**Hand-over note: powered lifting suit for a plant automation team**

The customer's automation team runs a test line for heavy drive units. Operators carry housings between benches and rigs where no crane reaches. They want a powered suit: a wearable load-carrying frame with two legs and two lifting arms. Their own fitters will build and repair it, two a year.

What they need:

- Carry 40 kg, 20 kg on each arm, and hold it for as long as the carry lasts.
- Take a load on a sling point anywhere from 1.3 to 1.6 m above the floor, clear in front of the wearer. Allow 250 mm for the depth of the body.
- Walk and turn on level floor, with an occasional single step. Leg joints must follow swings of 120 degrees a second. The wearer keeps the balance.
- Pass a 900 mm doorway.
- Weigh no more than 65 kg, without the supply cabinet.
- Fit operators of about 1.60 m. A taller one later must not mean new joints.

What it connects to:

- Their cabinet supplies 48 V DC, 70 A continuous, and a field bus through a floor tether. It can give 140 A for two seconds. It already holds the control computer and takes back braking energy. Mean draw at work: 900 W.
- When nobody wears it, the suit hangs from two strap hooks of 15 mm stock on their gantry.

Safety:

- Each of the wearer's hands needs a stop within reach, and a helper behind needs another. Switches to IEC 60947-5-1.
- If power or tether is lost, the arms must not drop the load.
- It must be possible to free the wearer without power.

The hall is indoors and dry, with dust and some oil on the floor.

Price aim: 90,000 euros a suit in parts and shop time, cabinet excluded. Processes and suppliers are open.

The designer's answer:

**Design decisions**

**1. What one raised foot does to the frame**

I estimate the suit at 52 kg, so 92 kg with the load. The wearer's own weight should go straight to the floor.

- With one foot up, the weight hangs beside the standing leg. With hips 500 mm apart, that is 92 × 9.81 × 0.25 = 226 N m of roll at the hip.
- On a step, a load line 170 mm from the knee asks 92 × 9.81 × 0.17 = 153 N m.
- Each arm carries 196 N.

**2. Legs beside the wearer, not strapped along his**

A leg strapped to his shin and thigh must match his knee axis. I stand the legs outside his and join them to him only at the feet; belts round his waist and thighs tie him to the back frame. He stands on a 108 × 300 mm pedal on each foot, so his standing weight reaches the floor below the ankle joints. The price is the 226 N m.

Thigh and shank are straight tubes between joints (395 and 390 mm between axes). A taller operator gets longer tubes and the same joints.

**3. Arms over the shoulders**

Arms from the waist would compete with the hip brackets, which fill the space 205 to 295 mm out from the middle, and with the wearer's own arms. So the arms rise from a back frame, with shoulder axes 196 mm behind the hip yaw axes.

With the upper arm at its 35° forward stop, the load eyes travel from about 1,170 to 1,780 mm high. Between 1.3 and 1.6 m they stay at least 380 mm ahead of the lumbar pad.

**4. Motors along the limbs**

A motor in line with the hip axis would stand out 111 mm on each side and make the hips, 591 mm over their fork plates, about 813 mm wide before any cable. I lay the motors along the limbs and turn the drive with a 16:24 bevel pair into a strain wave set. Motors then fill the links: 19 mm remains between them in the thigh and 13 mm in the upper arm.

**5. One gearbox for ten joints**

Two sizes would save weight at the elbow. The price aim and two suits a year favour one layout, so hips, knees, ankles, shoulders and elbows all use size 25 sets, 120:1 (160:1 at the shoulder).

| Joint | Needed, N m | Rated / peak, N m | Drive |
|---|---|---|---|
| Hip | 135 (estimate) | 74 / 158 | 300 W, 666:1 |
| Knee | 153 | 86 / 200 | 2 × 170 W, 370:1 |
| Ankle | 133 (estimate) | 86 / 160 | 2 × 170 W, 370:1 |
| Shoulder | 125 | 140 / 200 | 200 W, 1,920:1 |
| Elbow | 85 | 105 / 165 | 200 W, 1,440:1 |

- The load asks 196 × 0.56 = 110 N m of the shoulder and 196 × 0.40 = 78 of the elbow; the arm's weight adds the rest. Both stay below rating, because the arms must hold.
- The legs exceed their rating while one foot is up.
- One knee motor would give 100 N m at peak, too little for the step, so two are summed by 18:37 spur gears.
- An 8 mm hardened pin in an arc slot ends each joint's travel. At 200 N m and 32 mm radius it takes 6.3 kN, or 124 MPa in shear. The slot is blind, so no finger enters.

**6. Yaw and roll without motors**

A powered hip roll would have to hold 226 N m at every step, above the highest peak set for any joint here. Hip yaw, hip roll and ankle roll are therefore passive, which also saves six drives against the price aim.

- **Hip roll:** two dogs rest on the housing 3° inward, through acetal pads. Each of the two loaded pads takes 226 / 0.06 = 3.8 kN, about 10 MPa. Coil springs only centre the lifted leg.
- **Hip yaw:** ±20° on two tapered roller bearings, centred by a rubber torsion element. Roll and 135 N m of pitch combine to 263 N m, or 176 MPa at the shaft's hollow 25 mm journal. It repeats every step, so the shaft is 42CrMo4 at 30 HRC with a 0.6 mm root fillet.

**7. Carrying the roll moment through tubes and pelvis**

- The thigh tube is 22 × 3 mm alloy steel; roll and the step's 153 N m combine to at most 273 N m, or 363 MPa. Its sockets are 62 mm deep, which keeps the edge pressure at 6M/(dL²) = 19 MPa. Sockets of 32 mm, as at ankle and arms, would see 73 here.
- The hip's outboard and inboard bearings stand 77.5 mm apart. The moment and half the weight put 3.4 kN on the smaller one, so the hip gets a 6204 where other joints have a 6904.
- Two 20 mm pelvis tubes, 30 mm apart, take the moment as 7.5 kN of push and pull. A 6 mm pin through each tube carries this at 133 MPa in double shear.

**8. A wrist that lets the load hang**

A bought servo turns each wrist block. The load eye lies 80 mm below the axis, so the load pulls the block to within 10° of upright. Low down, the block leans on its hard stop, which carries the load instead of the servo. The forearm is an 18 × 3 mm bent alloy steel tube; 85 N m gives 185 MPa.

**9. Stopping, holding and getting out**

Stop buttons sit at both wrists and on the back unit. Their contacts lie in series on two channels, and each channel can block all four amplifiers and drop all fourteen motor brakes. The brakes hold 192 N m at the shoulder and 144 at the elbow without friction's help. The leg motors have brakes of 0.3 N m, which hold 2 × 0.3 × 370 = 222 N m at knee and ankle and 0.3 × 666 = 200 at the hip. With 0.2 N m the knee would hold 148 and the hip 133, and the 153 and 135 N m cases would rely on gear friction. The wrist servos have no brake; without power the load hangs between the wrist's stops. Hand releases and side-release buckles free the wearer.

**10. Cables and the tether**

Looms run outside the limbs, with slack loops at the joints, so fitters can replace a lead without opening a gearbox. The tether ends in an M40 gland. Each amplifier has a 25 A fuse, and the logic supply stays live during a stop.

**Making, at two suits a year**

No part justifies tooling.

- **Joint housings, bridges, hip and wrist blocks:** milled from 7075 or 6061 plate. The fitted bores on the joint axis step down from the drum face, so one setting keeps them in line.
- **Drums, hubs, stub axles, flanges:** turned 7075. Highly stressed shafts: turned 42CrMo4.
- **Fork plates:** 8 mm 7075, waterjet-cut, then milled and bored. The blind slot faces the housing, so bearing plates come in two hands.
- **Spur gears:** 16MnCr5, hobbed and case-hardened. The pinion's 12 mm hub lies below its 12.4 mm root, so the hob runs out.
- **Tubes:** sawn; only the forearm is bent.
- **Back cover:** one bent 5052 sheet, 3 mm.
- **Soles:** cut nitrile rubber, for the oily floor.
- **Bought:** motors, strain wave sets, bevel gears, bearings, sensors, amplifiers, buttons and straps.

**Assembly and service**

1. Build and grease the ten gearboxes on the bench.
2. Bolt up the back frame, hang it by its shackles and fit the pads and belts.
3. Clamp, ream and pin the hip brackets; add the yaw and roll units.
4. Close the forks from hip to ankle. Each bearing plate goes on with its bearing, which lines it up; then ream and dowel it.
5. Draw each foot up against its ankle springs.
6. Add the arms, then electrics and looms.

The elbow housing is pinned but not glued: it comes off its tube and frees both arm motors. At knee and ankle, the motor plate slides along the link until its gears clear, then lifts off sideways with both motors.

**Check against the brief**

- **40 kg, held:** met by calculation at shoulder and elbow. At full reach the load asks 392 × 0.35 = 137 N m of the hips: 69 each on two feet, but above the 74 N m rating on one. Hip heating on a walking carry is to be tested. Taken in turn, the load heats each hip like a steady 137 / √2 = 97 N m, so a long walk at full reach is missed: the hip motors need 97 / 74 = 1.3 times their continuous torque, which costs weight and up to 4 A. Some 0.3 × 62 = 19 mm longer, they would fill the gap into which the knee motors slide to come off, so the thigh tubes must grow and the shank tubes shrink by as much.
- **Sling point 1.3 to 1.6 m:** met, about 1,170 to 1,780 mm. In the required band the eyes clear a 250 mm body by at least 130 mm, so a centrally slung housing deeper than 260 mm would touch the wearer. The team must name its deepest housing; past 260 mm the forearms must grow and the joint torques be reworked.
- **120°/s at the legs:** met by the ratios, about 145°/s at motor speed; under load to be tested.
- **Walking, turning, single step:** the step is within peak torque; gait and heating to be tested.
- **900 mm doorway:** met standing, about 790 mm over the cable loops. Sway while walking through is to be tested.
- **65 kg:** 52 kg estimated, but the drawn volumes and bought parts come to roughly 60 kg, too near the limit to call met. The parts list must be summed before release and the suit weighed. At 60 kg the roll moment rises to 245 N m and the step's to 167, so the sums under 1, 5, 6, 7 and 9 must be reworked.
- **Operators of 1.60 m:** drawn for 1,570 to 1,650 mm, with the hip axes 838 mm above the pedals; longer leg tubes for taller ones. The arms' clearance over the shoulders isn't shown and must be worked out from the wearer's measurements.
- **48 V, 70 A, field bus:** the connections are met. The amplifiers' rated currents and the 3 A logic supply come to 2 × (17 + 18) + 3 = 73 A, and the larger hip motors (0.3 × 600 / 48 = 4 A more) bring 77 A: missed if all motors run at rating together. Peaks of 2 × (36 + 34) + 3 = 143 A pass the two-second limit too. The control must cap the suit's total at both limits; this cap has to be worked out. **900 W mean:** to be tested.
- **Gantry hooks:** met, 22 mm opening for 15 mm stock.
- **Stops, holding, release:** provided; the switches' standard is to be checked at ordering, and the circuit proved on each suit.
- **Dust and oil:** to be tested; the back unit's side plates have open windows. Covers with sealed cable entries must close every opening there; the amplifiers' heat is then to be tested.
- **90,000 euros:** not costed; suppliers' prices and shop hours must be added up before release. The common gearbox, passive joints, stock material and bought drives serve it.

Weak spots: the suit walks by swaying and cannot stand still on one foot. A stop or lost tether in mid-step would lock the wearer there, so the leg brakes must wait while the amplifiers set the foot down, and only the arm brakes fall in at once. Each hip shares an amplifier with its arm, so torque-off must wait on all four and the arm brakes need a circuit of their own; the delay, its energy store and a set-down that runs without the cabinet's computer have to be worked out. Outside cable loops can snag; a stretch sleeve must hold each close to the limb.

**Open points, not yet in the model below**

- Holding up release: hip motors, leg tube lengths, delayed stop, loop sleeves, housing depth, current cap, summed mass, shoulder clearance, costing.
- Before use in the hall: back unit covers.

design.py (build123d, millimetres) builds the pieces and their assembly, and ends with product, the parts list, where each made piece names the folder of its shop programs. Part 1 of 4:

FILE: design.py
"""Powered suit: a wearable load-carrying frame with two pedal legs and two over-the-shoulder arms."""

import functools
import math
from collections import defaultdict, namedtuple
from contextlib import contextmanager

from build123d import *


# ---------------------------------------------------------------- skeleton (x to its left, y to its back, z up)
HIP_X, HIP_Y = 250, -12                    # middle of the hip fork; the yaw axis stands at y = 0
THIGH, SHANK, ANKLE_Z = 395, 390, 124
ARM_X, SHOULDER_Y, SHOULDER_H, UPPER_ARM = 176, 196, 379, 281    # heights named _H count from the hip pitch axis
KNEE_POSE, ELBOW_POSE = 18, {"left": 6, "right": 3}
HIP_Z = ANKLE_Z + SHANK * math.cos(math.radians(KNEE_POSE)) + THIGH
HIP_RANGE, KNEE_RANGE, ANKLE_RANGE = (-120, 20), (0, 120), (-45, 45)
# Legs and pads suit a wearer of 1570 to 1650; for a taller one the leg tubes are cut longer. At its forward stop the upper arm clears his shoulder,
SHOULDER_RANGE, ELBOW_RANGE, WRIST_RANGE = (-60, 35), (-55, 50), (-26, 55)
YAW_RANGE, HIP_ROLL_OUT, HIP_ROLL_IN, ANKLE_ROLL_RANGE = 20, 20, 3, 15         # on one leg the pelvis rests on the inward roll stop

# ---------------------------------------------------------------- pitch gearbox (x back, y away from the motor, z along the axis)
HOUSING_BACK, HOUSING_FACE, HOUSING_FOOT, HOUSING_CHIN = -23, 19, -58, -46
GEAR_ROOM_D, GEAR_ROOM_STEP, GEAR_ROOM_FLOOR = 32, -8, -15
HOUSING_HEEL, SEAT_SCREW_X = 22, 20
MOTOR_SEAT_D, MOTOR_SEAT_TOP, MOTOR_FACE, SEAT_SCREW_Y = 32, -33, -40, -36.5   # seat of a 32 mm gearhead
TUBE_D, TUBE_WALL, TUBE_X, SOCKET_TOP = 22, 3, -32, -26               # the straight tubes are bought quenched and tempered
LONG_FOOT, LONG_CHIN, LONG_BACK, LONG_FILLET = -88, -50, -18.3, 6.5  # hip and knee hold the thigh tube over 2.8 diameters, for 270 N m on one leg
PIN_Y, PIN_D, SOCKET_SCREW_Y = -42, 6, -52
GLUE_GAP, PRESS, SLIP, K5 = 0.1, 0.06, 0.04, 0.006                    # K5: the oversize of a bearing's journal

# The size 25 strain wave component set (circular spline, then flexspline) and the sizes of the gearbox that go with it
WAVE_RATIOS = {"joint": 120, "shoulder": 160}
WAVE_D, WAVE_PILOT, WAVE_PCD, WAVE_SCREW, WAVE_TOP = 85, 67, 75, 4, 29
CUP_D, CUP_END, CUP_BOSS, CUP_PILOT, CUP_PCD, CUP_SCREW = 62, 43, 40, 20, 30, 6
HUB_BEARING, INPUT_PLATE_D, WAVE_ROOM_D, DRUM_NOSE, WAVE_SCREW_SEAT, WAVE_TAP = 6809, 64, 56, 66, 43, 7.5
CUP_FLOOR, SPLINE_PILOT_L, END_FLOAT = 3.8, 2, 0.1
RING_SPIGOT, RING_SPIGOT_END = 8, 46
INPUT_PLATE_SEAT, INPUT_D, INPUT_END, INPUT_FLAT = 13, 8, 29, 3.3
DRUM_END, STUB_D, HUB_PILOT = 50, 25, 10
STUB_FLANGE_D, STUB_FLANGE_T, STUB_PCD = 51, 4, 40                    # the stub axle's flange is sunk in the housing's back, on eight M4
STUB_BEARING, HIP_STUB_BEARING = 6904, 6204                           # on one leg the hip's takes 3.4 kN
BEVEL_MODULE, BEVEL_GEAR_TEETH, BEVEL_PINION_TEETH, BEVEL_FACE = 1, 24, 16, 4.5
GEAR_PIN_D, GEAR_PIN_Z, PINION_PIN_Z, PINION_BACK = 2, -12, -19, -23  # every gear is cross-pinned to its shaft
NOSE_D, NOSE_END = 17, PINION_BACK - 0.5                              # the motor flange carries a bearing right behind the pinion
GEARHEAD_SHAFT = 5.98                                                 # 6 f7, as the gearhead is sold
PLATE, PLATE_R, FORK_GAP = 8, 40, 1
FORK_IN, FORK_OUT = HOUSING_BACK - FORK_GAP, DRUM_END + FORK_GAP
FORK_W, FORK_MID = FORK_OUT - FORK_IN, (FORK_OUT + FORK_IN) / 2
STOP_D, STOP_L, STOP_IN, STOP_SLOT, STOP_OVER, STOP_R = 8, 18, 11.5, 8.6, 1, 32      # ISO 8734 dowels in arc slots
SLOT_FLOOR = 1.5                                                      # shuts the slot against fingers and cloth
DOWEL_L, DOWEL_IN = 20, 12                                            # ISO 2338 dowels through an 8 mm plate
ENCODER_FLANGE, ENCODER_T, PLUG_Z = 4, 10, -2
SOCKET_L, SOCKET_IN = 9, 4                                            # keyed circular sockets: length, and depth of the mouth
LEG_X, CLAMP_EYE, CLAMP_TIE_Y, CLAMP_SET_Z = HIP_X - FORK_MID, 32, 19, 10
TIE_W, TIE_T, CLIP_W, CLIP_T = 4.8, 1, 12, 1.5                        # cable ties and DIN 3016 clips
SHANK_TIES = [(-102, 0), (-315, 180)]                                 # at both ends of the ankle's loop: y from the knee, and degrees from the tube's back
FOOT_LEAD_D, TIED_LEAD_Y, ANKLE_CLIP = 4, 12.8, (-36, 8)              # the foot sensor's lead, its place under a tie, and its clip on the bearing plate

# twin drive of knee and ankle
SPUR_MODULE, WHEEL_TEETH, PINION_TEETH, SPUR_FACE, SPUR_HUB = 0.8, 37, 18, 8, 8
TWIN_PITCH = SPUR_MODULE * (WHEEL_TEETH + PINION_TEETH) / 2
CASE_TOP, CASE_H, CASE_ROOF, MOTOR_PLATE, SPUR_Y = -92, 27, 8, 6, -118
TWIN_FACE = CASE_TOP - CASE_H - MOTOR_PLATE
QUILL_END, QUILL_SPIGOT, QUILL_SEATS = CASE_TOP - CASE_ROOF, 26, (-45, -84)         # both bearings lie clear of the pressed spigot
SPUR_PIN_Z = SPUR_Y + SPUR_FACE + SPUR_HUB / 2
CASE_SCREWS = [(x, y) for x in (-15, 15) for y in (-36, 36)]
CASE_DOWELS, CASE_SUNK = [(16, 24), (-16, -24)], 2.5
TWIN_D, TWIN_L, TWIN_PCD, FLANGE_PCD, FLANGE_SUNK = 40, 80, 28, 24, 3.5
SLIM_D, GEARHEAD_L, HIP_MOTOR_L, ARM_MOTOR_L, TAIL_L = 36, 29, 91, 74, 20

# forks: the screws and dowels that tie each pair of plates to its bridge
ROLL_BLOCK_X, ROLL_BLOCK_Y = (45, 73), (-28, 31)
HIP_SCREWS, HIP_DOWELS = [(53, 14), (53, -3), (65, -3), (65, -20)], [(53, -20), (65, 14)]
KNEE_BRIDGE_Y, KNEE_BRIDGE_W, KNEE_BAR, BAR_D = (-80, -46), 48, (-71, 81), 16
KNEE_SCREWS = [(TUBE_X + x, sum(KNEE_BRIDGE_Y) / 2 + y) for x in (-17, 17) for y in (-11, 11)]
KNEE_DOWELS = [(TUBE_X + x, sum(KNEE_BRIDGE_Y) / 2) for x in (-17, 17)]
KNEE_BUFFER_Z = 14
CROSS_X, CROSS_T, CROSS_Y, ROLL_DROP, ANKLE_BAR = 72, 24, (-55, -7), 25, (100, 42)
ANKLE_THROAT = (70, 60)                                               # the hollow before the bar, where the twin case lies at the backward stop
CROSS_SCREW_Y, CROSS_DOWEL_Y = (-35, -23), (-45, -13)
ANKLE_SCREWS, ANKLE_DOWELS = ([(x, y) for x in (-CROSS_X, CROSS_X) for y in rows] for rows in (CROSS_SCREW_Y, CROSS_DOWEL_Y))
ELBOW_BRIDGE_Y, ELBOW_BRIDGE_W, ELBOW_BOSS = (46, 68), 48, 78
ELBOW_SCREWS, ELBOW_DOWELS = [(-17, 62.5), (0, 51.5), (0, 62.5), (17, 51.5)], [(-17, 52), (17, 62)]
BASE_X, BASE_Y = (-50, 30), (-60, -48)
SHOULDER_SCREWS, SHOULDER_DOWELS = ([(x, sum(BASE_Y) / 2) for x in row] for row in ((-23, 1, 13), (-35, 24)))

# ---------------------------------------------------------------- hip yaw and roll
YOKE_H, YOKE_T, YOKE_R, YOKE_W = 56, 18, 26, 74
YOKE_RELIEF, YOKE_RELIEF_Y, YOKE_SUNK = 6, -8.5, 5                    # its nose is cut back for the raised thigh
YAW_RING_D, YAW_RING_H, YAW_PLATE_H, YAW_PLATE_T, CAGE_D, CAGE_TOP_H = 86, 75, 82, 14, 78, 143
CAGE_SPIGOT, CAGE_PCD, YAW_FLANGE_PCD, YAW_STOP_R, YAW_CAP_T = 56, 66, 38, 35, 1.5
ROLL_D, ROLL_HOUSING_X, ROLL_HOUSING_W, BUSH_D, BUSH_FLANGE = 20, (75, 110), 56, 24, 2
SHAFT_BORE, SHAFT_BORE_L = 10, 40                                     # lightens the yaw and roll shafts
SHAFT_BAR = "quenched and tempered, 30 HRC"                           # as the bar for the yaw, roll and pinion shafts is bought
BUSH_PLAY = 0.1                                                       # pressing a bush in takes 0.04 of it
DOG_T, DOG_GAP, DOG_END, ROLL_BOSS_R, ROLL_HOUSING_FOOT = 16, 42, 108, 18, -36     # two dogs on the roll block
STOP_PAD_T, STOP_PAD_R, STOP_PAD_L = 4, (22.5, 37.5), 32
STOP_PAD_Z, STOP_PAD_SUNK = DOG_END - 0.5 - STOP_PAD_L / 2, 0.6
STOP_PAD_SCREWS = [(sum(STOP_PAD_R) / 2, y) for y in (-7, 7)]
YOKE_SCREWS, YOKE_SCREW_SUNK = [(x, HIP_Y + sum(ROLL_HOUSING_X) / 2 + y) for x in (-18, 18) for y in (-8.5, 8.5)], 3
SPRING_WIRE = 2.5                                                     # EN 10270-1 DH, at hip and ankle
SPRING_D, SPRING_L, SPRING_FREE, SPRING_ARM, SPRING_SEAT, SPRING_CUP = 22, 40, 53, 15, 4, 11
ANKLE_SPRING_D, ANKLE_SPRING_ARM, ANKLE_SPRING_CUP, ANKLE_SPRING_PRELOAD = 18, 24, 5, 17

# ---------------------------------------------------------------- pelvis and back unit
PELVIS_Y, PELVIS_H, PELVIS_D, PELVIS_PITCH, PELVIS_L, FRAME_WALL = 112, 144, 20, 30, 590, 3
CLAMP_X, CLAMP_W, CLAMP_H, CLAMP_T, CLAMP_GAP, CLAMP_SCREW = (-139, -70, 0, 70, 139), 25, 72, 20, 1, 30
BRACKET_W, BRACKET_FRONT, BRACKET_SCREW_X, SADDLE_W = 74, 82, 15, 54
BRACKET_PIN_L = 40
CLAMP_SUNK, CHEEK_CLIP = 5.5, (108, 100)
CHEEK_SCREWS, CHEEK_DOWELS = ([(90, PELVIS_H + h) for h in row] for row in ((-15, 0, 15), (-28, 28)))
YAW_PLATE_SCREWS, YAW_PLATE_DOWELS = ([(y, YAW_PLATE_H + YAW_PLATE_T / 2) for y in row] for row in ((48, 61, 74), (36, 86)))
WAIST_Y, BACK_Y, BACK_H, COVER_T, COVER_R, STRIP_T = 140, 280, (37, 320), 3, 3, 3
SIDE_X = ARM_X - FORK_OUT - PLATE / 2
SIDE_FRONT_H, SIDE_REAR_H, SIDE_CLIP_Y, SIDE_CLIP_H = (50, 95, 135, 180), (62, 180, 296), (212, 226), 176
BAR_Y, BAR_H, CROSSBAR_D, CROSSBAR_L, SHACKLE_X, SHACKLE_LEAN = 168, 302, 25, 596, 285, 30
COLLAR_X, COLLAR_W, COLLAR_R, COLLAR_SCREW = (134.5, 190.5), 14, 22, 17
RAIL_Y, RAIL_H, RAIL_T, RAIL_SCREW_X = 164, 235, 5, 95
LUMBAR_H, BACK_SENSOR_T, CARRIER_T, BELT_X, PAD_T = 63, 20, 5, 118, 20
LUMBAR_SPACER = 16                                                    # sets the sensed pad 21 ahead of the pelvis clamps
BUTTON_Y, STOP_X, ENABLE_X, HANDLE_Y, HANDLE_L, GLAND_Y = 215, -58, 66, 203, 64, 212
AMPLIFIERS = [(x, h) for x in (-55, 55) for h in (166, 250)]
AMPLIFIER_SCREWS, AMPLIFIER_T = [(-42, -30), (42, 30)], 16
AMPLIFIER_SOCKETS = {    # keyed sockets: width, height, and where they are
    "motor": (18, 14, [(x, 25) for x in (-33, -11, 11, 33)]), "sensor": (11, 9, [(x, 2) for x in (-36, -18, 0, 18, 36)]),
    "power": (18, 12, [(4, -24)]), "control": (11, 9, [(-18, -24)]), "bus": (11, 9, [(-36, -24), (36, -24)])}
BOARD_H, BOARD_SIZE, BOARD_T, STANDOFF = 86, (210, 72), 1.6, 8
BOARD_SCREWS = [(x, y) for x in (-100, 0, 100) for y in (-31, 31)]
TERMINALS = {"plus": (-14, -20), "minus": (14, -20), "stop": (92, -6), "enable": (92, -20),                 # on the board
             "left hand stop": (44, 10), "right hand stop": (44, 1), "power": [(x, 19) for x in (-84, -36, 12, 60)], "control": [(x, 22) for x in (-62, -14, 34, 82)]}
FUSE_PEGS = [(x + 3.6, y - 16) for x, y in TERMINALS["power"]]        # of the blade fuse holders
IMU_H = 196

# ---------------------------------------------------------------- foot (x outward, y back, from the ankle)
SOLE_T, FOOT_T, FOOT_SENSOR_T, PEDAL_T = 6, 6, 34, 6
PEDAL_AT, PEDAL_SIZE, FOOT_SENSOR_PCD = (-100, 10), (108, 300), 56
POST_T, POST_W, POST_FOOT = 14, 44, 40
POST_IN = CROSS_X + CROSS_T / 2 + 1
POST_SCREWS, POST_DOWELS = [(-15, POST_IN + POST_T / 2), (15, POST_IN + POST_T / 2), (0, POST_IN - 18)], [(x, POST_IN + POST_T / 2) for x in (-29, 29)]
TOE_X, TOE_Y, TOE_SIZE = (-152, 0), -129, (72, 10)
HEEL_POSTS = [(x, 117) for x in (-20, 20)]
# A step puts up to 95 N m on the sensor; the pedal springs down onto its stops only from 115 at the heel and 150 at the toe
PEDAL_STOPS, PEDAL_GAP = [(x, y) for x in (-18, 18) for y in (-120, 142)], 2
STRAP_SCREWS = [(x, y) for x in (-44, 44) for y in (-134, 110)]
WEB_W, WEB_T = 25, 1.5                                                # 25 mm webbing
ANKLE_PIN_D, ANKLE_BUSH_D, ANKLE_STOP_R = 16, 20, 19

# ---------------------------------------------------------------- forearm and wrist
FOREARM_D, FOREARM_START, FOREARM_R, FOREARM_BEND, FOREARM_END = 18, 33, 180, 88, 90
FOREARM_TIES, SLEEVE_D = (18, 52), 15                                 # degrees along the bend
WRIST_BRIDGE_X, WRIST_BRIDGE_R, WRIST_W, WRIST_FORK, CHEEK_T = (62, 86), 13, 48, 52, 14
WRIST_TOP, WRIST_BOTTOM, WRIST_R, WRIST_FLOOR, SERVO_D = 30, -56, 31, -16, 54
WRIST_SCREWS = [(x, y) for x in (67, 79) for y in (-6.5, 6.5)]
SERVO_PCD, SERVO_FLANGE_PCD, SERVO_LEAD_Z, SERVO_SLOT, HAND_SENSOR_T, EYE_X = 36, 20, -8, 13, 20, 14
WRIST_STOP_D, WRIST_STOP_L, WRIST_STOP_R, WRIST_STOP_SLOT = 6, 14, 19, 5      # a dowel in the block runs in a blind slot of the bearing cheek
HAND_STOP_AT, HAND_STOP_SCREWS = (44, -6), [(-8, 0), (8, 0)]          # the wearer's stop button, a thumb's length from the grip

TAP_DEPTH = 14                                                        # blind M5 and M6 threads
PITCH = {3: 0.5, 4: 0.7, 5: 0.8, 6: 1, 8: 1.25, 16: 1.5}
CLEAR = {3: 3.4, 4: 4.5, 5: 5.5, 6: 6.6, 8: 9}                        # ISO 273, medium
SINK = {3: 6.8, 4: 9, 5: 11.2, 6: 13.5}                                     # ISO 10642 heads
BEARINGS = {686: (6, 13, 5), 688: (8, 16, 5), 6204: (20, 47, 14), 6801: (12, 21, 5), 6809: (45, 58, 7), 6904: (20, 37, 9),
            32004: (20, 42, 15), 32005: (25, 47, 15)}
UP, DOWN, PLUS_X, MINUS_X, PLUS_Y, MINUS_Y = (0, 0, 1), (0, 0, -1), (1, 0, 0), (-1, 0, 0), (0, 1, 0), (0, -1, 0)


# ================================================================ features
Bore = namedtuple("Bore", "kind d at along depth through mouth")
Made = namedtuple("Made", "part holes profile prisms")
in_work = []


def piece(make):
    """Builds a piece once, and keeps its holes, turned profile and extrusions with it: make_x.made(...)."""
    @functools.cache
    def made(*args):
        in_work.append(([], {}, []))
        return Made(make(*args), *in_work.pop())

    @functools.wraps(make)
    def part(*args):
        return made(*args).part

    part.made = made
    return part


def ring(count, pcd, z=0, start=0):
    return [(pcd / 2 * math.cos(a), pcd / 2 * math.sin(a), z) for a in (math.radians(start + 360 * k / count) for k in range(count))]


def level(points, z):
    return [(x, y, z) for x, y in points]


def half_section(points):
    return Face(Wire.make_polygon([(r, 0, z) for r, z in points]))


def holes(kind, d, places, along, depth, through=False, mouth=0):
    """kind: drill, tap, ream, bore (a fit with a flat floor) or pocket. mouth: diameter of a 90 degree countersink or lead-in."""
    r, tip = d / 2, math.tan(math.radians(31))
    wall = [(mouth / 2, 0), (r, mouth / 2 - r)] if mouth else [(r, 0)]
    wall.append((r, depth))
    if through or kind in ("bore", "pocket"):
        wall.append((0, depth))
    else:
        core, past = {"tap": ((d - PITCH.get(d, 0)) / 2, 2 * PITCH.get(d, 0)), "ream": (r - 0.1, 1), "drill": (r, 0)}[kind]
        wall += [(core, depth), (core, depth + past)] * bool(past) + [(0, depth + past + core * tip)]
    tool = Solid.revolve(half_section([(0, 0), *wall]), 360, Axis.Z)
    add([tool.moved(Plane(at, z_dir=along).location) for at in places], mode=Mode.SUBTRACT)
    in_work[-1][0].extend(Bore(kind, d, tuple(at), tuple(along), depth, through, mouth) for at in places)


def bolt_holes(m, places, along, depth, sunk=False):
    holes("drill", CLEAR[m], places, along, depth, True, SINK[m] if sunk else 0)


def seat(bearing):
    """The N7 bore for a bearing's outer ring; K7 for the 686, which has little clearance to lose."""
    d = BEARINGS[bearing][1]
    return d - (0.02 if d > 30 else 0.004 if bearing == 686 else 0.01)


def stop_holes(places, along, depth=STOP_IN + 0.5, through=False):
    holes("ream", STOP_D - 0.02, places, along, depth, through, STOP_D + 0.6)


def dowel_holes(d, places, along, depth=DOWEL_IN + 0.5, through=False):
    holes("ream", d, places, along, depth, through, d + 0.6)


def pin_hole(d, z):
    """For the cross pin of a gear, through a shaft or hub of diameter d."""
    holes("ream", GEAR_PIN_D, [(d / 2, 0, z)], MINUS_X, d, True)


def lead_socket(d, root, along):
    """A keyed circular socket that stands on a bought unit."""
    add(Solid.make_cylinder(d / 2, SOCKET_L + 2, Plane(Vector(root) - Vector(along) * 2, z_dir=along)))
    holes("pocket", d - 2, [tuple(Vector(root) + Vector(along) * SOCKET_L)], tuple(-Vector(along)), SOCKET_IN)


def mirrored(made):
    """The other hand of a piece, with its holes and extrusions."""
    flip = lambda v: (v[0], v[1], -v[2])
    in_work[-1][0].extend(h._replace(at=flip(h.at), along=flip(h.along)) for h in made.holes)
    in_work[-1][2].extend((face, -z1, -z0, mode) for face, z0, z1, mode in made.prisms)
    return mirror(made.part, Plane.XY)


def stepped(start, steps, outward, edge):
    """The line (r, z) of a row of steps (diameter, end), its outer corners broken by edge."""
    radii, ends, line = [d / 2 for d, _ in steps], [start, *(z for _, z in steps)], []
    for k, r in enumerate(radii):
        for near, z, way in ((k - 1, ends[k], 1), (k + 1, ends[k + 1], -1)):
            rise = (r - radii[near]) * outward if 0 <= near < len(radii) else 1e3
            c = min(edge, rise * 0.4) if r and rise > 0.2 else 0
            line += [(r - outward * c, z), (r, z + way * c)][::way] if c else [(r, z + way * (r > 0 < rise <= 0.2))]
    return line


def turned(start, outside, inside=(), edge=0.3):
    """A body of revolution about z from start: outside and inside are steps (diameter, end)."""
    outer, inner = stepped(start, outside, 1, edge), stepped(start, inside or [(0, outside[-1][1])], -1, edge)
    line = outer + inner[::-1]
    line = [p for k, p in enumerate(line) if p[0] or line[k - 1][0] or line[(k + 1) % len(line)][0]]
    line = [p for k, p in enumerate(line) if not line[k - 1][1] == p[1] == line[(k + 1) % len(line)][1]]
    revolve(half_section(line), Axis.Z)
    in_work[-1][1].update(outer=outer, inner=inner)


def belt(*wheels):
    """The outline that a belt takes anticlockwise round wheels (x, y, radius); a negative radius is an inside corner."""
    runs, edges = [], []
    for (x0, y0, r0), (x1, y1, r1) in zip(wheels, wheels[1:] + wheels[:1]):
        turn = math.atan2(y1 - y0, x1 - x0) - math.acos((r0 - r1) / math.hypot(x1 - x0, y1 - y0))
        out = Vector(math.cos(turn), math.sin(turn))
        runs.append((Vector(x0, y0) + out * r0, Vector(x1, y1) + out * r1))
    for (a, b), (c, _) in zip(runs, runs[1:] + runs[:1]):
        edges += [Edge.make_line(a, b), Edge.make_tangent_arc(b, b - a, c)]
    return Face(Wire(edges))


def slab(x0, x1, y0, y1, r=2):
    return belt((x0 + r, y0 + r, r), (x1 - r, y0 + r, r), (x1 - r, y1 - r, r), (x0 + r, y1 - r, r))


def corners(*points):
    """An outline through corners (x, y, radius), anticlockwise."""
    wheels = []
    for (xa, ya, _), (x, y, r), (xb, yb, _) in zip(points[-1:] + points[:-1], points, points[1:] + points[:1]):
        a, b = Vector(xa - x, ya - y).normalized(), Vector(xb - x, yb - y).normalized()
        centre = Vector(x, y) + (a + b) * (r / abs(a.cross(b).Z))
        wheels.append((centre.X, centre.Y, math.copysign(r, b.cross(a).Z)))
    return belt(*wheels)


def arc_slot(radius, first, last, width=STOP_SLOT):
    """The slot in which a stop pin runs, between two angles."""
    spot = lambda r, a: Vector(r, 0).rotate(Axis.Z, a)
    first, last, middle, half = first - STOP_OVER, last + STOP_OVER, (first + last) / 2, width / 2
    return Face(Wire([
        Edge.make_three_point_arc(*(spot(radius + half, a) for a in (first, middle, last))),
        Edge.make_three_point_arc(spot(radius + half, last), spot(radius, last) + spot(half, last + 90), spot(radius - half, last)),
        Edge.make_three_point_arc(*(spot(radius - half, a) for a in (last, middle, first))),
        Edge.make_three_point_arc(spot(radius - half, first), spot(radius, first) + spot(half, first - 90), spot(radius + half, first))]))


def raised(face, z0, z1, mode=Mode.ADD):
    extrude(face.moved(Pos(0, 0, z0)), z1 - z0, dir=UP, mode=mode)
    in_work[-1][2].append((face, z0, z1, mode))


def cut(face, z0, z1):
    raised(face, z0, z1, Mode.SUBTRACT)


def disc(d, x=0, y=0):
    return Face(Wire.make_circle(d / 2, Plane((x, y, 0))))


def flat(height, z0, z1, mode=Mode.SUBTRACT):
    """A flat on a shaft, facing +x."""
    raised(Face(Wire.make_polygon([(height, -20), (height + 20, -20), (height + 20, 20), (height, 20)])), z0, z1, mode)


def d_hole(d, height, z0, z1):
    half = math.sqrt(d * d / 4 - height * height)
    cut(Face(Wire([Edge.make_three_point_arc((height, half), (-d / 2, 0), (height, -half)), Edge.make_line((height, -half), (height, half))])), z0, z1)


def half_tooth(teeth, module, r, backlash):
    """Half the angle that a 20 degree involute tooth takes at radius r."""
    involute, base = lambda a: math.tan(a) - a, module * teeth / 2 * math.cos(math.radians(20))
    return (math.pi / 2 - backlash / module) / teeth + involute(math.radians(20)) - involute(math.acos(min(base / r, 1)))


def spur_outline(teeth, backlash=0.06):
    pitch = SPUR_MODULE * teeth / 2
    root, tip = pitch - 1.25 * SPUR_MODULE, pitch + SPUR_MODULE
    form = max(root + 0.1, pitch * math.cos(math.radians(20)))
    edges = []
    for k in range(teeth):
        spot = lambda r, side, k=k: Vector(r, 0).rotate(Axis.Z, 360 * k / teeth + side * math.degrees(half_tooth(teeth, SPUR_MODULE, r, backlash)))
        edges += [Edge.make_line(spot(root, -1), spot(form, -1)), Edge.make_three_point_arc(spot(form, -1), spot(pitch, -1), spot(tip, -1)),
                  Edge.make_three_point_arc(spot(tip, -1), spot(tip, 0), spot(tip, 1)), Edge.make_three_point_arc(spot(tip, 1), spot(pitch, 1), spot(form, 1)),
                  Edge.make_line(spot(form, 1), spot(root, 1)), Edge.make_line(spot(root, 1), spot(root, -1, k + 1))]
    return Face(Wire(edges))


def bevel_wheel(teeth, mate, hub_d, back, bore, first_gap):
    """A straight bevel wheel with its apex at the origin and its hub toward -z."""
    cone, length = math.atan2(teeth, mate), BEVEL_MODULE * math.hypot(teeth, mate) / 2
    virtual, inner = teeth / math.cos(cone), 1 - BEVEL_FACE / length

    def section(height, scale):
        return (scale * (length * math.sin(cone) + height * math.cos(cone)), scale * (height * math.sin(cone) - length * math.cos(cone)))

    flank = []
    for height in (-1.25, -0.55, 0, 0.55, 1.15):
        r, z = section(height * BEVEL_MODULE, 1)
        angle = (math.pi / virtual - half_tooth(virtual, BEVEL_MODULE, BEVEL_MODULE * (virtual / 2 + height), 0.09)) / math.cos(cone)
        ray = Vector(r * math.cos(angle), r * math.sin(angle), z)
        flank.append(ray * (length / ray.dot(Vector(math.sin(cone), 0, -math.cos(cone)))))
    gap = flank + [Vector(p.X, -p.Y, p.Z) for p in flank[::-1]]
    far, near = [p * 1.05 for p in gap], [p * (inner - 0.05) for p in gap]
    sides = [far, near, *([far[k - 1], far[k], near[k], near[k - 1]] for k in range(len(gap)))]
    heel, toe = section(-1.8 * BEVEL_MODULE, 1), section(-1.8 * BEVEL_MODULE, inner)
    revolve(half_section([(bore / 2, back), (hub_d / 2, back), (hub_d / 2, heel[1]), heel, section(BEVEL_MODULE, 1), section(BEVEL_MODULE, inner), toe, (bore / 2, toe[1])]), Axis.Z)
    tool = Solid(Shell([Face(Wire.make_polygon(side)) for side in sides]))
    add([tool.rotate(Axis.Z, first_gap + 360 * k / teeth) for k in range(teeth)], mode=Mode.SUBTRACT)


# ================================================================ pitch gearbox
plan = lambda points: [p[:2] for p in points]


SPLINE_HOLES, CUP_SCREWS = plan(ring(12, WAVE_PCD)), plan(ring(8, CUP_PCD))
SPLINE_SCREWS = [(x, y) for x, y in SPLINE_HOLES if y > MOTOR_SEAT_TOP]      # the hole that lies over the motor seat stays empty
STUB_SCREWS, STUB_SEAT = plan(ring(8, STUB_PCD, start=22.5)), HOUSING_BACK + STUB_FLANGE_T      # clear of the grease plug and the pinion


@piece
def make_joint_housing(long):
    """long: with the deep tube socket of hip and knee, which runs on beside the motor."""
    r, foot = WAVE_D / 2, LONG_FOOT if long else HOUSING_FOOT
    throat, register = -math.sqrt((r + 8.5) ** 2 - (HOUSING_HEEL + 8) ** 2), HOUSING_FACE - SPLINE_PILOT_L - 0.2
    socket_outline = [(HOUSING_CHIN - 8, foot + 20, -8), (LONG_CHIN + 4, foot + 8, 4), (LONG_CHIN + 3, foot + 3, 3), (LONG_BACK - 1, foot + 1, 1),
                      (LONG_BACK + LONG_FILLET, HOUSING_FOOT - LONG_FILLET, -LONG_FILLET)] if long else [(HOUSING_CHIN + 4, foot + 4, 4)]
    mouth_y = HOUSING_FOOT - LONG_FILLET * long
    with BuildPart() as housing:
        raised(belt((0, 0, r), (8 - r, 10, 8), (-r - 8, -12, -8), (HOUSING_CHIN + 6, -29, 6), *socket_outline,
                    (HOUSING_HEEL - 4, HOUSING_FOOT + 4, 4), (HOUSING_HEEL + 8, throat, -8)), HOUSING_BACK, HOUSING_FACE)
        holes("bore", WAVE_PILOT, [(0, 0, HOUSING_FACE)], DOWN, HOUSING_FACE - register, mouth=WAVE_PILOT + 1)
        holes("bore", INPUT_PLATE_D, [(0, 0, register)], DOWN, register - INPUT_PLATE_SEAT)
        holes("pocket", WAVE_ROOM_D, [(0, 0, INPUT_PLATE_SEAT)], DOWN, INPUT_PLATE_SEAT - GEAR_ROOM_STEP)
        holes("pocket", GEAR_ROOM_D, [(0, 0, GEAR_ROOM_STEP)], DOWN, GEAR_ROOM_STEP - GEAR_ROOM_FLOOR)
        holes("ream", STUB_D, [(0, 0, GEAR_ROOM_FLOOR)], DOWN, GEAR_ROOM_FLOOR - STUB_SEAT, True)
        holes("pocket", STUB_FLANGE_D + 0.4, [(0, 0, HOUSING_BACK)], UP, STUB_FLANGE_T)
        holes("tap", 4, level(STUB_SCREWS, STUB_SEAT), UP, 7.2)
        holes("tap", WAVE_SCREW, level(SPLINE_SCREWS, HOUSING_FACE), DOWN, WAVE_TAP)
        holes("ream", PIN_D, [(TUBE_X, PIN_Y, HOUSING_FACE)], DOWN, HOUSING_FACE - HOUSING_BACK, True, PIN_D + 0.6)
        stop_holes([(0, STOP_R, HOUSING_BACK)], UP)
        holes("tap", 6, [(TUBE_X, SOCKET_SCREW_Y, HOUSING_BACK)], UP, 13, True)      # glue port; at the elbow it takes a set screw
        holes("bore", MOTOR_SEAT_D, [(0, mouth_y, 0)], PLUS_Y, MOTOR_SEAT_TOP - mouth_y, mouth=0 if long else MOTOR_SEAT_D + 1)
        holes("drill", 19, [(0, MOTOR_SEAT_TOP, 0)], PLUS_Y, 19, True)
        holes("bore" if long else "pocket", TUBE_D + GLUE_GAP, [(TUBE_X, foot, 0)], PLUS_Y, SOCKET_TOP - foot, mouth=TUBE_D + 1)
        holes("tap", 16, [(-r, 0, PLUG_Z)], PLUS_X, r - 13, True)     # M16 x 1.5, DIN 908 plug
        holes("pocket", 8, [(SEAT_SCREW_X + 10, SEAT_SCREW_Y, 0)], MINUS_X, 10)
        bolt_holes(4, [(SEAT_SCREW_X, SEAT_SCREW_Y, 0)], MINUS_X, SEAT_SCREW_X - 15)
    return housing.part


@piece
def make_joint_housing_mirrored(long):
    return mirrored(make_joint_housing.made(long))


def stub_end(bearing):
    return FORK_IN - BEARINGS[bearing][2]


@piece
def make_stub_axle(bearing):
    """Its pilot slips into the housing, so that nothing closes the seat of the input shaft's bearing inside it."""
    floor = GEAR_ROOM_FLOOR - BEARINGS[686][2]
    with BuildPart() as stub:
        turned(stub_end(bearing), [(BEARINGS[bearing][0] + K5, FORK_IN), (STUB_D, HOUSING_BACK), (STUB_FLANGE_D, STUB_SEAT), (STUB_D - SLIP, GEAR_ROOM_FLOOR)],
               [(6.1, stub_end(bearing) + 3), (0, floor - 1.5), (11, floor), (seat(686), GEAR_ROOM_FLOOR)], 0.4)
        bolt_holes(4, level(STUB_SCREWS, HOUSING_BACK), UP, STUB_FLANGE_T, sunk=True)
    return stub.part


@piece
def make_input_shaft():
    end = INPUT_END - 0.2
    with BuildPart() as shaft:
        turned(GEAR_ROOM_FLOOR - 5, [(6 + K5, GEAR_ROOM_FLOOR), (INPUT_D - K5, -6.4), (10, INPUT_PLATE_SEAT - 3), (INPUT_D + K5, end)])
        pin_hole(INPUT_D, GEAR_PIN_Z)
        flat(INPUT_FLAT, HOUSING_FACE - 1, end)
        holes("tap", 4, [(0, 0, end)], DOWN, 8.5)
    return shaft.part


@piece
def make_input_plate():
    top = HOUSING_FACE - SPLINE_PILOT_L - END_FLOAT
    with BuildPart() as plate:
        turned(INPUT_PLATE_SEAT - 3, [(22, INPUT_PLATE_SEAT), (INPUT_PLATE_D - SLIP, top)], [(seat(688), INPUT_PLATE_SEAT + 2), (13, top)])
    return plate.part


@piece
def make_drum():
    (_, race, width), lid = BEARINGS[HUB_BEARING], DRUM_END - 4
    with BuildPart() as drum:
        turned(WAVE_TOP, [(WAVE_D, lid), (DRUM_NOSE, DRUM_END)], [(WAVE_PILOT, CUP_END - 1.8), (race - 3, DRUM_END - width), (seat(HUB_BEARING), DRUM_END)], 0.4)
        holes("pocket", 7.6, level(SPLINE_SCREWS, lid), DOWN, lid - WAVE_SCREW_SEAT)
        bolt_holes(WAVE_SCREW, level(SPLINE_SCREWS, WAVE_SCREW_SEAT), DOWN, WAVE_SCREW_SEAT - WAVE_TOP)
    return drum.part


@piece
def make_output_hub():
    journal = BEARINGS[HUB_BEARING][0]
    with BuildPart() as hub:
        turned(CUP_END - 3, [(CUP_PILOT - SLIP, CUP_END), (journal + K5, DRUM_END), (journal + 3, FORK_OUT), (HUB_PILOT - SLIP, FORK_OUT + PLATE - 1)])
        bolt_holes(CUP_SCREW, level(CUP_SCREWS, FORK_OUT), DOWN, FORK_OUT - CUP_END)
        holes("pocket", RING_SPIGOT, [(0, 0, CUP_END - 3)], UP, RING_SPIGOT_END + 1 - CUP_END + 3, mouth=RING_SPIGOT + 0.6)
        bolt_holes(3, [(0, 0, FORK_OUT + PLATE - 1)], DOWN, FORK_OUT + PLATE - 2 - RING_SPIGOT_END, sunk=True)
    return hub.part


@piece
def make_cup_clamp_ring():
    """Lies in the flexspline's cup and takes the hub screws; a middle screw holds it, lined up, until they are in."""
    face = CUP_END - CUP_FLOOR
    with BuildPart() as nut:
        turned(face - CUP_SCREW, [(CUP_BOSS, face), (RING_SPIGOT - 0.1, RING_SPIGOT_END)], edge=0.5)
        holes("pocket", 9, [(0, 0, face - CUP_SCREW)], UP, INPUT_END + 6 - face + CUP_SCREW)
        holes("tap", 3, [(0, 0, INPUT_END + 6)], UP, RING_SPIGOT_END - INPUT_END - 6, True)
        holes("tap", CUP_SCREW, level(CUP_SCREWS, face - CUP_SCREW), UP, CUP_SCREW, True)
    return nut.part


@piece
def make_circular_spline():
    with BuildPart() as spline:
        turned(HOUSING_FACE - SPLINE_PILOT_L, [(WAVE_PILOT - SLIP, HOUSING_FACE), (WAVE_D, WAVE_TOP), (WAVE_PILOT - SLIP, WAVE_TOP + SPLINE_PILOT_L)], [(CUP_D + 0.4, WAVE_TOP + SPLINE_PILOT_L)])
        bolt_holes(WAVE_SCREW, level(SPLINE_HOLES, WAVE_TOP), DOWN, WAVE_TOP - HOUSING_FACE)
    return spline.part


@piece
def make_flexspline():
    with BuildPart() as cup:
        turned(HOUSING_FACE, [(CUP_D, CUP_END - 3), (CUP_BOSS, CUP_END)], [(CUP_D - 1.2, CUP_END - CUP_FLOOR), (CUP_PILOT, CUP_END)], 0.2)
        bolt_holes(CUP_SCREW, level(CUP_SCREWS, CUP_END), DOWN, CUP_FLOOR)
    return cup.part


@piece
def make_wave_generator():
    """Ordered with a D bore, and with a hub that seats on the input shaft's bearing"""
    with BuildPart() as cam:
        turned(INPUT_PLATE_SEAT + 2, [(10, HOUSING_FACE), (CUP_D - 1.6, INPUT_END - 2), (16, INPUT_END)], edge=0.2)
        cut(disc(INPUT_D + 0.03), INPUT_PLATE_SEAT + 2, HOUSING_FACE)
        d_hole(INPUT_D + 0.03, INPUT_FLAT + 0.02, HOUSING_FACE, INPUT_END)
    return cam.part


@piece
def make_washer_screw():
    with BuildPart() as screw:
        turned(-7, [(4, 0), (12, 1), (7, 5)], edge=0.2)
        socket(3, 5, 2)
    return screw.part


@piece
def make_bevel_gear():
    with BuildPart() as gear:
        bevel_wheel(BEVEL_GEAR_TEETH, BEVEL_PINION_TEETH, 16, GEAR_ROOM_FLOOR + 0.5, INPUT_D, 180 / BEVEL_GEAR_TEETH)
        pin_hole(16, GEAR_PIN_Z)
    return gear.part


@piece
def make_bevel_pinion():
    with BuildPart() as pinion:
        bevel_wheel(BEVEL_PINION_TEETH, BEVEL_GEAR_TEETH, 12, PINION_BACK, 6, 0)
        pin_hole(12, PINION_PIN_Z)
    return pinion.part


def encoder_screws(bearing, z, start=0):
    return ring(2, BEARINGS[bearing][1] + 10, z, start)


def encoder_socket(bearing):
    return (0, BEARINGS[bearing][1] / 2 - 4, ENCODER_T - 2)


@piece
def make_absolute_encoder(bearing):
    """Its flange centres on the outer ring of the stub axle's bearing, and holds it in the plate."""
    race, proud = BEARINGS[bearing][1], FORK_IN - PLATE - stub_end(bearing)
    with BuildPart() as encoder:
        turned(0, [(race + 5, proud + 3), (race - 7, ENCODER_T + 1)], edge=0.5)
        raised(belt((-race / 2 - 5, 0, 4.5), (0, -8, 8), (race / 2 + 5, 0, 4.5), (0, 8, 8)), 0, ENCODER_FLANGE)
        lead_socket(6, encoder_socket(bearing), PLUS_Y)
        cut(disc(race + 0.1), 0, proud)
        cut(disc(race - 4), proud, proud + 1)
        holes("pocket", 6, encoder_screws(bearing, ENCODER_T), DOWN, ENCODER_T - ENCODER_FLANGE)
        bolt_holes(3, encoder_screws(bearing, ENCODER_FLANGE), DOWN, ENCODER_FLANGE)
    return encoder.part


@piece
def make_grease_plug():
    with BuildPart() as plug:
        turned(-12, [(16, 0), (21, 3)])
        socket(8, 3, 7)
    return plug.part


# ---------------------------------------------------------------- motors (z from the bevel apex toward -z)
@piece
def make_motor_flange():
    with BuildPart() as flange:
        turned(MOTOR_FACE, [(MOTOR_SEAT_D - SLIP, MOTOR_SEAT_TOP), (NOSE_D, NOSE_END)], [(14, MOTOR_FACE + 2.5), (11, NOSE_END - BEARINGS[686][2]), (seat(686), NOSE_END)])
        holes("pocket", 6, ring(3, FLANGE_PCD, MOTOR_SEAT_TOP, 60), DOWN, FLANGE_SUNK)
        bolt_holes(3, ring(3, FLANGE_PCD, MOTOR_SEAT_TOP - FLANGE_SUNK, 60), DOWN, MOTOR_SEAT_TOP - FLANGE_SUNK - MOTOR_FACE)
        holes("tap", 4, [(MOTOR_SEAT_D / 2, 0, SEAT_SCREW_Y)], MINUS_X, 11, True)
    return flange.part


@piece
def make_gearmotor(length):
    with BuildPart() as motor:
        turned(MOTOR_FACE - length, [(SLIM_D, MOTOR_FACE - GEARHEAD_L), (MOTOR_SEAT_D - 0.1, MOTOR_FACE), (14 - SLIP, MOTOR_FACE + 2)], [(0, MOTOR_FACE - 12), (6.1, MOTOR_FACE + 2)])
        holes("tap", 3, ring(3, FLANGE_PCD, MOTOR_FACE, 60), DOWN, 6)
    return motor.part


@piece
def make_gearmotor_shaft():
    with BuildPart() as shaft:
        turned(MOTOR_FACE - 11.9, [(GEARHEAD_SHAFT, -11)])
        pin_hole(6, PINION_PIN_Z)
    return shaft.part


TAIL_SOCKET = ((SLIM_D / 2, 0, -TAIL_L / 2), PLUS_X)


@piece
def make_motor_tail():
    """The brake and the encoder behind a motor, with the socket of its hybrid cable."""
    with BuildPart() as tail:
        turned(-TAIL_L, [(SLIM_D, 0)], edge=1)
        lead_socket(14, *TAIL_SOCKET)
    return tail.part


@piece
def make_twin_motor():
    with BuildPart() as motor:
        turned(-TWIN_L, [(TWIN_D, 0), (16 - SLIP, 2)], [(0, -12), (5.1, 2)], 0.8)
        holes("tap", 3, ring(3, TWIN_PCD), DOWN, 6)
    return motor.part


@piece
def make_twin_motor_shaft():
    with BuildPart() as shaft:
        turned(-11.9, [(5, SPUR_Y - TWIN_FACE + SPUR_FACE + SPUR_HUB)])
        pin_hole(5, SPUR_PIN_Z - TWIN_FACE)
    return shaft.part


@piece
def make_quill():
    with BuildPart() as quill:
        turned(QUILL_END, [(QUILL_SPIGOT + PRESS, CASE_TOP), (MOTOR_SEAT_D - SLIP, MOTOR_SEAT_TOP)],
               [(17, QUILL_SEATS[1] - BEARINGS[688][2] - 1), (seat(688), QUILL_SEATS[1]), (14, QUILL_SEATS[0]), (seat(688), MOTOR_SEAT_TOP)])
        holes("tap", 4, [(MOTOR_SEAT_D / 2, 0, SEAT_SCREW_Y)], MINUS_X, 8.5, True)
    return quill.part


@piece
def make_pinion_shaft():
    with BuildPart() as shaft:
        turned(SPUR_Y, [(8 + K5, QUILL_SEATS[1]), (10, QUILL_SEATS[0]), (8 + K5, PINION_BACK - 0.3), (6 - K5, -11)])
        pin_hole(6, PINION_PIN_Z)
        pin_hole(8, SPUR_PIN_Z)
    return shaft.part


def spur_gear(teeth, hub, bore):
    turned(0, [(SPUR_MODULE * (teeth + 2), SPUR_FACE), (hub, SPUR_FACE + SPUR_HUB)], [(bore, SPUR_FACE + SPUR_HUB)])
    raised(spur_outline(teeth), 0, SPUR_FACE + SPUR_HUB, Mode.INTERSECT)
    pin_hole(hub, SPUR_PIN_Z - SPUR_Y)


@piece
def make_spur_wheel():
    with BuildPart() as wheel:
        spur_gear(WHEEL_TEETH, 16, 8.03)
    return wheel.part


@piece
def make_spur_pinion():
    with BuildPart() as pinion:
        spur_gear(PINION_TEETH, 12, 5.02)
    return pinion.part


def twin_outline():
    return corners((-22, -44, 9), (22, -44, 9), (22, 44, 9), (-22, 44, 9), (-22, 15, 6), (HOUSING_CHIN, 15, 12), (HOUSING_CHIN, -15, 12), (-22, -15, 6))


@piece
def make_twin_case():
    with BuildPart() as case:
        raised(twin_outline(), 0, CASE_H)
        cut(belt((0, -TWIN_PITCH - 1, 10), (8, 0, 10), (0, TWIN_PITCH + 1, 10), (-8, 0, 10)), 0, CASE_H - CASE_ROOF)
        cut(disc(36), 0, CASE_H - CASE_ROOF)
        holes("bore", QUILL_SPIGOT, [(0, 0, CASE_H)], DOWN, CASE_ROOF, True, QUILL_SPIGOT + 0.8)
        holes("pocket", TUBE_D + 0.2, [(TUBE_X, 0, CASE_H)], DOWN, CASE_H, True, TUBE_D + 1)
        holes("pocket", 7.6, level(CASE_SCREWS, CASE_H), DOWN, CASE_SUNK)
        bolt_holes(4, level(CASE_SCREWS, CASE_H - CASE_SUNK), DOWN, CASE_H - CASE_SUNK)
        for way in (1, -1):      # a punch and its anvil reach the wheel's pin here; afterwards they take grease
            holes("tap", 5, [(0, way * 44, SPUR_PIN_Z - CASE_TOP + CASE_H)], (0, -way, 0), 12, True)
        holes("drill", 3.1, level(CASE_DOWELS, 0), UP, 6, mouth=3.6)
    return case.part


@piece
def make_motor_plate():
    with BuildPart() as plate:
        raised(slab(-22, 22, -44, 44, 9), 0, MOTOR_PLATE)
        cut(disc(TUBE_D + 2, TUBE_X), 0, MOTOR_PLATE)      # open toward the tube: the plate lifts off sideways with both motors
        for y in (-TWIN_PITCH, TWIN_PITCH):
            holes("ream", 16, [(0, y, MOTOR_PLATE)], DOWN, MOTOR_PLATE, True)
            bolt_holes(3, [(a, y + b, MOTOR_PLATE) for a, b, _ in ring(3, TWIN_PCD, start=math.copysign(90, y))], DOWN, MOTOR_PLATE, sunk=True)
        holes("tap", 4, level(CASE_SCREWS, MOTOR_PLATE), DOWN, MOTOR_PLATE, True)
        holes("ream", 3, level(CASE_DOWELS, MOTOR_PLATE), DOWN, MOTOR_PLATE, True, 3.6)
    return plate.part


# ================================================================ forks and links
# outline; screws, dowels and their sizes; the spacer bar; and the directions that the other link takes in the plate
Fork = namedtuple("Fork", "outline screws m dowels dowel_d bars sweep")

FORKS = {
    "hip": Fork(lambda: belt((0, 0, PLATE_R), (ROLL_BLOCK_X[1] - 3, ROLL_BLOCK_Y[0] + 3, 3), (ROLL_BLOCK_X[1] - 3, ROLL_BLOCK_Y[1] - 3, 3)),
                HIP_SCREWS, 6, HIP_DOWELS, 8, [], [-90 + a for a in HIP_RANGE]),
    "knee": Fork(lambda: belt((0, 0, PLATE_R), (*KNEE_BAR, 11), (TUBE_X - 20, KNEE_BRIDGE_Y[0] + 4, 4), (TUBE_X + 20, KNEE_BRIDGE_Y[0] + 4, 4)),
                 KNEE_SCREWS, 6, KNEE_DOWELS, 6, [KNEE_BAR], [90 - a for a in KNEE_RANGE[::-1]]),
    "ankle": Fork(lambda: belt((0, 0, PLATE_R), (4 - CROSS_X - CROSS_T / 2, CROSS_Y[1] - 4, 4), (4 - CROSS_X - CROSS_T / 2, CROSS_Y[0] + 4, 4),
                               (CROSS_X + CROSS_T / 2 - 4, CROSS_Y[0] + 4, 4), (*ANKLE_BAR, 11), (*ANKLE_THROAT, -20)),
                  ANKLE_SCREWS, 6, ANKLE_DOWELS, 6, [ANKLE_BAR], [90 + a for a in ANKLE_RANGE]),
    "shoulder": Fork(lambda: belt((0, 0, PLATE_R), (BASE_X[0] + 3, BASE_Y[0] + 3, 3), (BASE_X[1] - 3, BASE_Y[0] + 3, 3)),
                     SHOULDER_SCREWS, 5, SHOULDER_DOWELS, 6, [], [90 + a for a in SHOULDER_RANGE]),
    "elbow": Fork(lambda: belt((0, 0, PLATE_R), (ELBOW_BRIDGE_W / 2 - 3, ELBOW_BRIDGE_Y[1] - 3, 3), (3 - ELBOW_BRIDGE_W / 2, ELBOW_BRIDGE_Y[1] - 3, 3)),
                  ELBOW_SCREWS, 6, ELBOW_DOWELS, 6, [], [-90 - a for a in ELBOW_RANGE[::-1]]),
}
FORK_WINDOWS = {
    "knee": [[(-62, 60, 3), (-53, -22, 3), (-41, -22, 3), (-41, 46, 3)]],
    "ankle": [[(-60, -46, 4), (-20, -46, 3), (-42, -22, 8), (-44, 0, 3), (-60, -8, 4)], [(20, -46, 3), (60, -46, 4), (60, -4, 6), (82, -2, 3), (90, 30, 3), (44, 25, 4), (42, -22, 8)]],
}


def encoder_angle(joint):
    return sum(FORKS[joint].sweep) / 2 + 90


def wave_of(joint):
    """The strain wave set of a joint."""
    return "shoulder" if joint.endswith("shoulder") else "joint"


def stub_bearing(joint):
    return HIP_STUB_BEARING if joint.endswith("hip") else STUB_BEARING


def hub_holes(x=0, y=0):
    holes("ream", HUB_PILOT, [(x, y, PLATE)], DOWN, PLATE, True, HUB_PILOT + 0.6)
    bolt_holes(CUP_SCREW, [(x + a, y + b, PLATE) for a, b in CUP_SCREWS], DOWN, PLATE)


def fork_plate(joint):
    fork = FORKS[joint]
    raised(fork.outline(), 0, PLATE)
    for window in FORK_WINDOWS.get(joint, ()):
        cut(corners(*window), 0, PLATE)
    bolt_holes(fork.m, level(fork.screws + fork.bars, PLATE), DOWN, PLATE)
    dowel_holes(fork.dowel_d, level(fork.dowels, PLATE), DOWN, PLATE, True)


@piece
def make_drive_plate(joint):
    with BuildPart() as plate:
        fork_plate(joint)
        hub_holes()
    return plate.part


@piece
def make_bearing_plate(joint):
    """Its top face, with the blind stop slot, looks at the housing."""
    bearing = stub_bearing(joint)
    with BuildPart() as plate:
        fork_plate(joint)
        cut(arc_slot(STOP_R, *(a + 180 for a in FORKS[joint].sweep)), SLOT_FLOOR, PLATE)
        holes("bore", seat(bearing), [(0, 0, PLATE)], DOWN, PLATE, True, BEARINGS[bearing][1] + 0.6)
        holes("tap", 3, encoder_screws(bearing, PLATE, encoder_angle(joint)), DOWN, PLATE, True)
        if joint == "ankle":
            holes("tap", 5, [(*ANKLE_CLIP, PLATE)], DOWN, PLATE, True)
    return plate.part


@piece
def make_bearing_plate_mirrored(joint):
    return mirrored(make_bearing_plate.made(joint))


def side_taps(m, points, width, depth):
    for way in (1, -1):
        holes("tap", m, level(points, way * width / 2), (0, 0, -way), depth)


def side_dowels(d, points, width):
    for way in (1, -1):
        dowel_holes(d, level(points, way * width / 2), (0, 0, -way))


@piece
def make_link_tube(length):
    """From socket to socket; length is the distance of the two axes."""
    top, bottom = (KNEE_BRIDGE_Y[1], sum(KNEE_BRIDGE_Y) / 2) if length == SHANK else (SOCKET_TOP - 0.5, PIN_Y), (-length - SOCKET_TOP + 0.5, -length - PIN_Y)
    with BuildPart() as tube:
        raised(disc(TUBE_D) - disc(TUBE_D - 2 * TUBE_WALL), bottom[0], top[0])
        holes("ream", PIN_D, [(0, TUBE_D / 2, bottom[1])], MINUS_Y, TUBE_D, True)
        if length == SHANK:
            holes("ream", PIN_D, [(TUBE_D / 2, 0, top[1])], MINUS_X, TUBE_D, True)
        else:
            holes("ream", PIN_D, [(0, TUBE_D / 2, top[1])], MINUS_Y, TUBE_D, True)
    return tube.part


@piece
def make_knee_bridge():
    """x runs from the shank tube's axis; z runs across the fork from its middle."""
    (low, high), half = KNEE_BRIDGE_Y, KNEE_BRIDGE_W / 2
    with BuildPart() as bridge:
        raised(slab(-half, half, low, high, 4), -FORK_W / 2, FORK_W / 2)
        side_taps(6, [(x - TUBE_X, y) for x, y in KNEE_SCREWS], FORK_W, TAP_DEPTH)
        side_dowels(FORKS["knee"].dowel_d, [(x - TUBE_X, y) for x, y in KNEE_DOWELS], FORK_W)
        holes("pocket", TUBE_D + GLUE_GAP, [(0, high, -FORK_MID)], MINUS_Y, high - low, True, TUBE_D + 1)
        holes("pocket", 20, [(0, high, 16)], MINUS_Y, high - low, True)     # lightens it
        holes("ream", PIN_D, [(-half, (low + high) / 2, -FORK_MID)], PLUS_X, 41, mouth=PIN_D + 0.6)
        holes("tap", 6, [(-half, low + 10, KNEE_BUFFER_Z)], PLUS_X, KNEE_BRIDGE_W / 2 - 6, True)
        holes("tap", 6, [(half, low + 10, KNEE_BUFFER_Z)], MINUS_X, KNEE_BRIDGE_W / 2 - 6, True)      # turned round, the bridge serves the other leg
    return bridge.part


@piece
def make_knee_buffer():
    with BuildPart() as buffer:
        turned(-10, [(6, 0), (30, 15)], edge=3)
    return buffer.part


@piece
def make_spacer_bar():
    with BuildPart() as bar:
        turned(-FORK_W / 2, [(BAR_D, FORK_W / 2)], edge=0.5)
        side_taps(6, [(0, 0)], FORK_W, TAP_DEPTH)
    return bar.part


@piece
def make_cable_clamp():
    """The leads are laid into its open saddle, and a tie through the cross hole draws them tight."""
    with BuildPart() as clamp:
        raised(belt((0, 0, 13.5), (8.6, CLAMP_EYE + 1.5, 1.5), (0, CLAMP_EYE, -7), (-8.6, CLAMP_EYE + 1.5, 1.5)), -16, 16)
        holes("pocket", TUBE_D + 0.1, [(0, 0, 16)], DOWN, 32, True, TUBE_D + 1)
        holes("drill", 6, [(12, CLAMP_TIE_Y, 0)], MINUS_X, 24, True)
        holes("tap", 4, [(0, CLAMP_EYE - 6.5, CLAMP_SET_Z)], MINUS_Y, CLAMP_EYE - 17, True)
    return clamp.part


def tie_band(*wheels):
    """A cable tie drawn tight round wheels (x, y, radius), with its head at the last."""
    x, y, r = wheels[-1]
    raised(belt(*((a, b, c + TIE_T) for a, b, c in wheels)), -TIE_W / 2, TIE_W / 2)
    raised(slab(x - r - 4, x - r, y - 3, y + 2, 0.5), -TIE_W / 2, TIE_W / 2)
    cut(belt(*wheels), -TIE_W / 2, TIE_W / 2)


@piece
def make_clamp_tie():
    with BuildPart() as tie:
        tie_band((-11, CLAMP_TIE_Y + 0.5, 1), (11, CLAMP_TIE_Y + 0.5, 1), (8.6, CLAMP_EYE + 1.5, 1.5), (-8.6, CLAMP_EYE + 1.5, 1.5))
    return tie.part


@piece
def make_forearm_tie():
    with BuildPart() as tie:
        tie_band((0, 0, FOREARM_D / 2), (0, (FOREARM_D + SLEEVE_D) / 2, SLEEVE_D / 2))
    return tie.part


@piece
def make_shank_tie():
    r = FOOT_LEAD_D / 2
    with BuildPart() as tie:
        tie_band((0, 0, TUBE_D / 2), (r, TIED_LEAD_Y, r), (-r, TIED_LEAD_Y, r))
    return tie.part


def clip_centre(d):
    return (d / 2 + 8, 0, d / 2 + CLIP_T)


@piece
def make_loom_clip(d):
    """A rubber-lined P clip that closes on a bundle of diameter d along y; its screw is at the origin."""
    x, _, z = clip_centre(d)
    with BuildPart() as clip:
        with BuildSketch(Plane.XZ):
            with Locations((-6, 0)):
                Rectangle(x + 8, CLIP_T, align=Align.MIN)
            with Locations((x, z)):
                Circle(d / 2 + CLIP_T - 0.1)
                Circle(d / 2 - 0.1, mode=Mode.SUBTRACT)
        extrude(amount=CLIP_W / 2, both=True)
        bolt_holes(5, [(0, 0, CLIP_T)], DOWN, CLIP_T)
    return clip.part


@piece
def make_tube_collar():
    with BuildPart() as collar:
        turned(0, [(27.5, 10)], [(TUBE_D + 0.1, 10)], 0.6)
        holes("tap", 4, [(0, -14, 5)], PLUS_Y, 3.5, True)
    return collar.part


@piece
def make_elbow_bridge():
    """Built upright: z along the forearm's root, y across the fork."""
    low, high = ELBOW_BRIDGE_Y
    with BuildPart() as bridge:
        raised(slab(-ELBOW_BRIDGE_W / 2, ELBOW_BRIDGE_W / 2, -FORK_W / 2, FORK_W / 2, 1), low, high)
        raised(disc(32), high, ELBOW_BOSS)
        holes("pocket", FOREARM_D + GLUE_GAP, [(0, 0, ELBOW_BOSS)], DOWN, ELBOW_BOSS - low, True, FOREARM_D + 1)
        for way in (1, -1):
            holes("tap", 6, [(x, way * FORK_W / 2, z) for x, z in ELBOW_SCREWS], (0, -way, 0), TAP_DEPTH)
            dowel_holes(FORKS["elbow"].dowel_d, [(x, way * FORK_W / 2, z) for x, z in ELBOW_DOWELS], (0, -way, 0))
        holes("ream", 5, [(-ELBOW_BRIDGE_W / 2, 0, (low + high) / 2)], PLUS_X, 41, mouth=5.6)
    return bridge.part
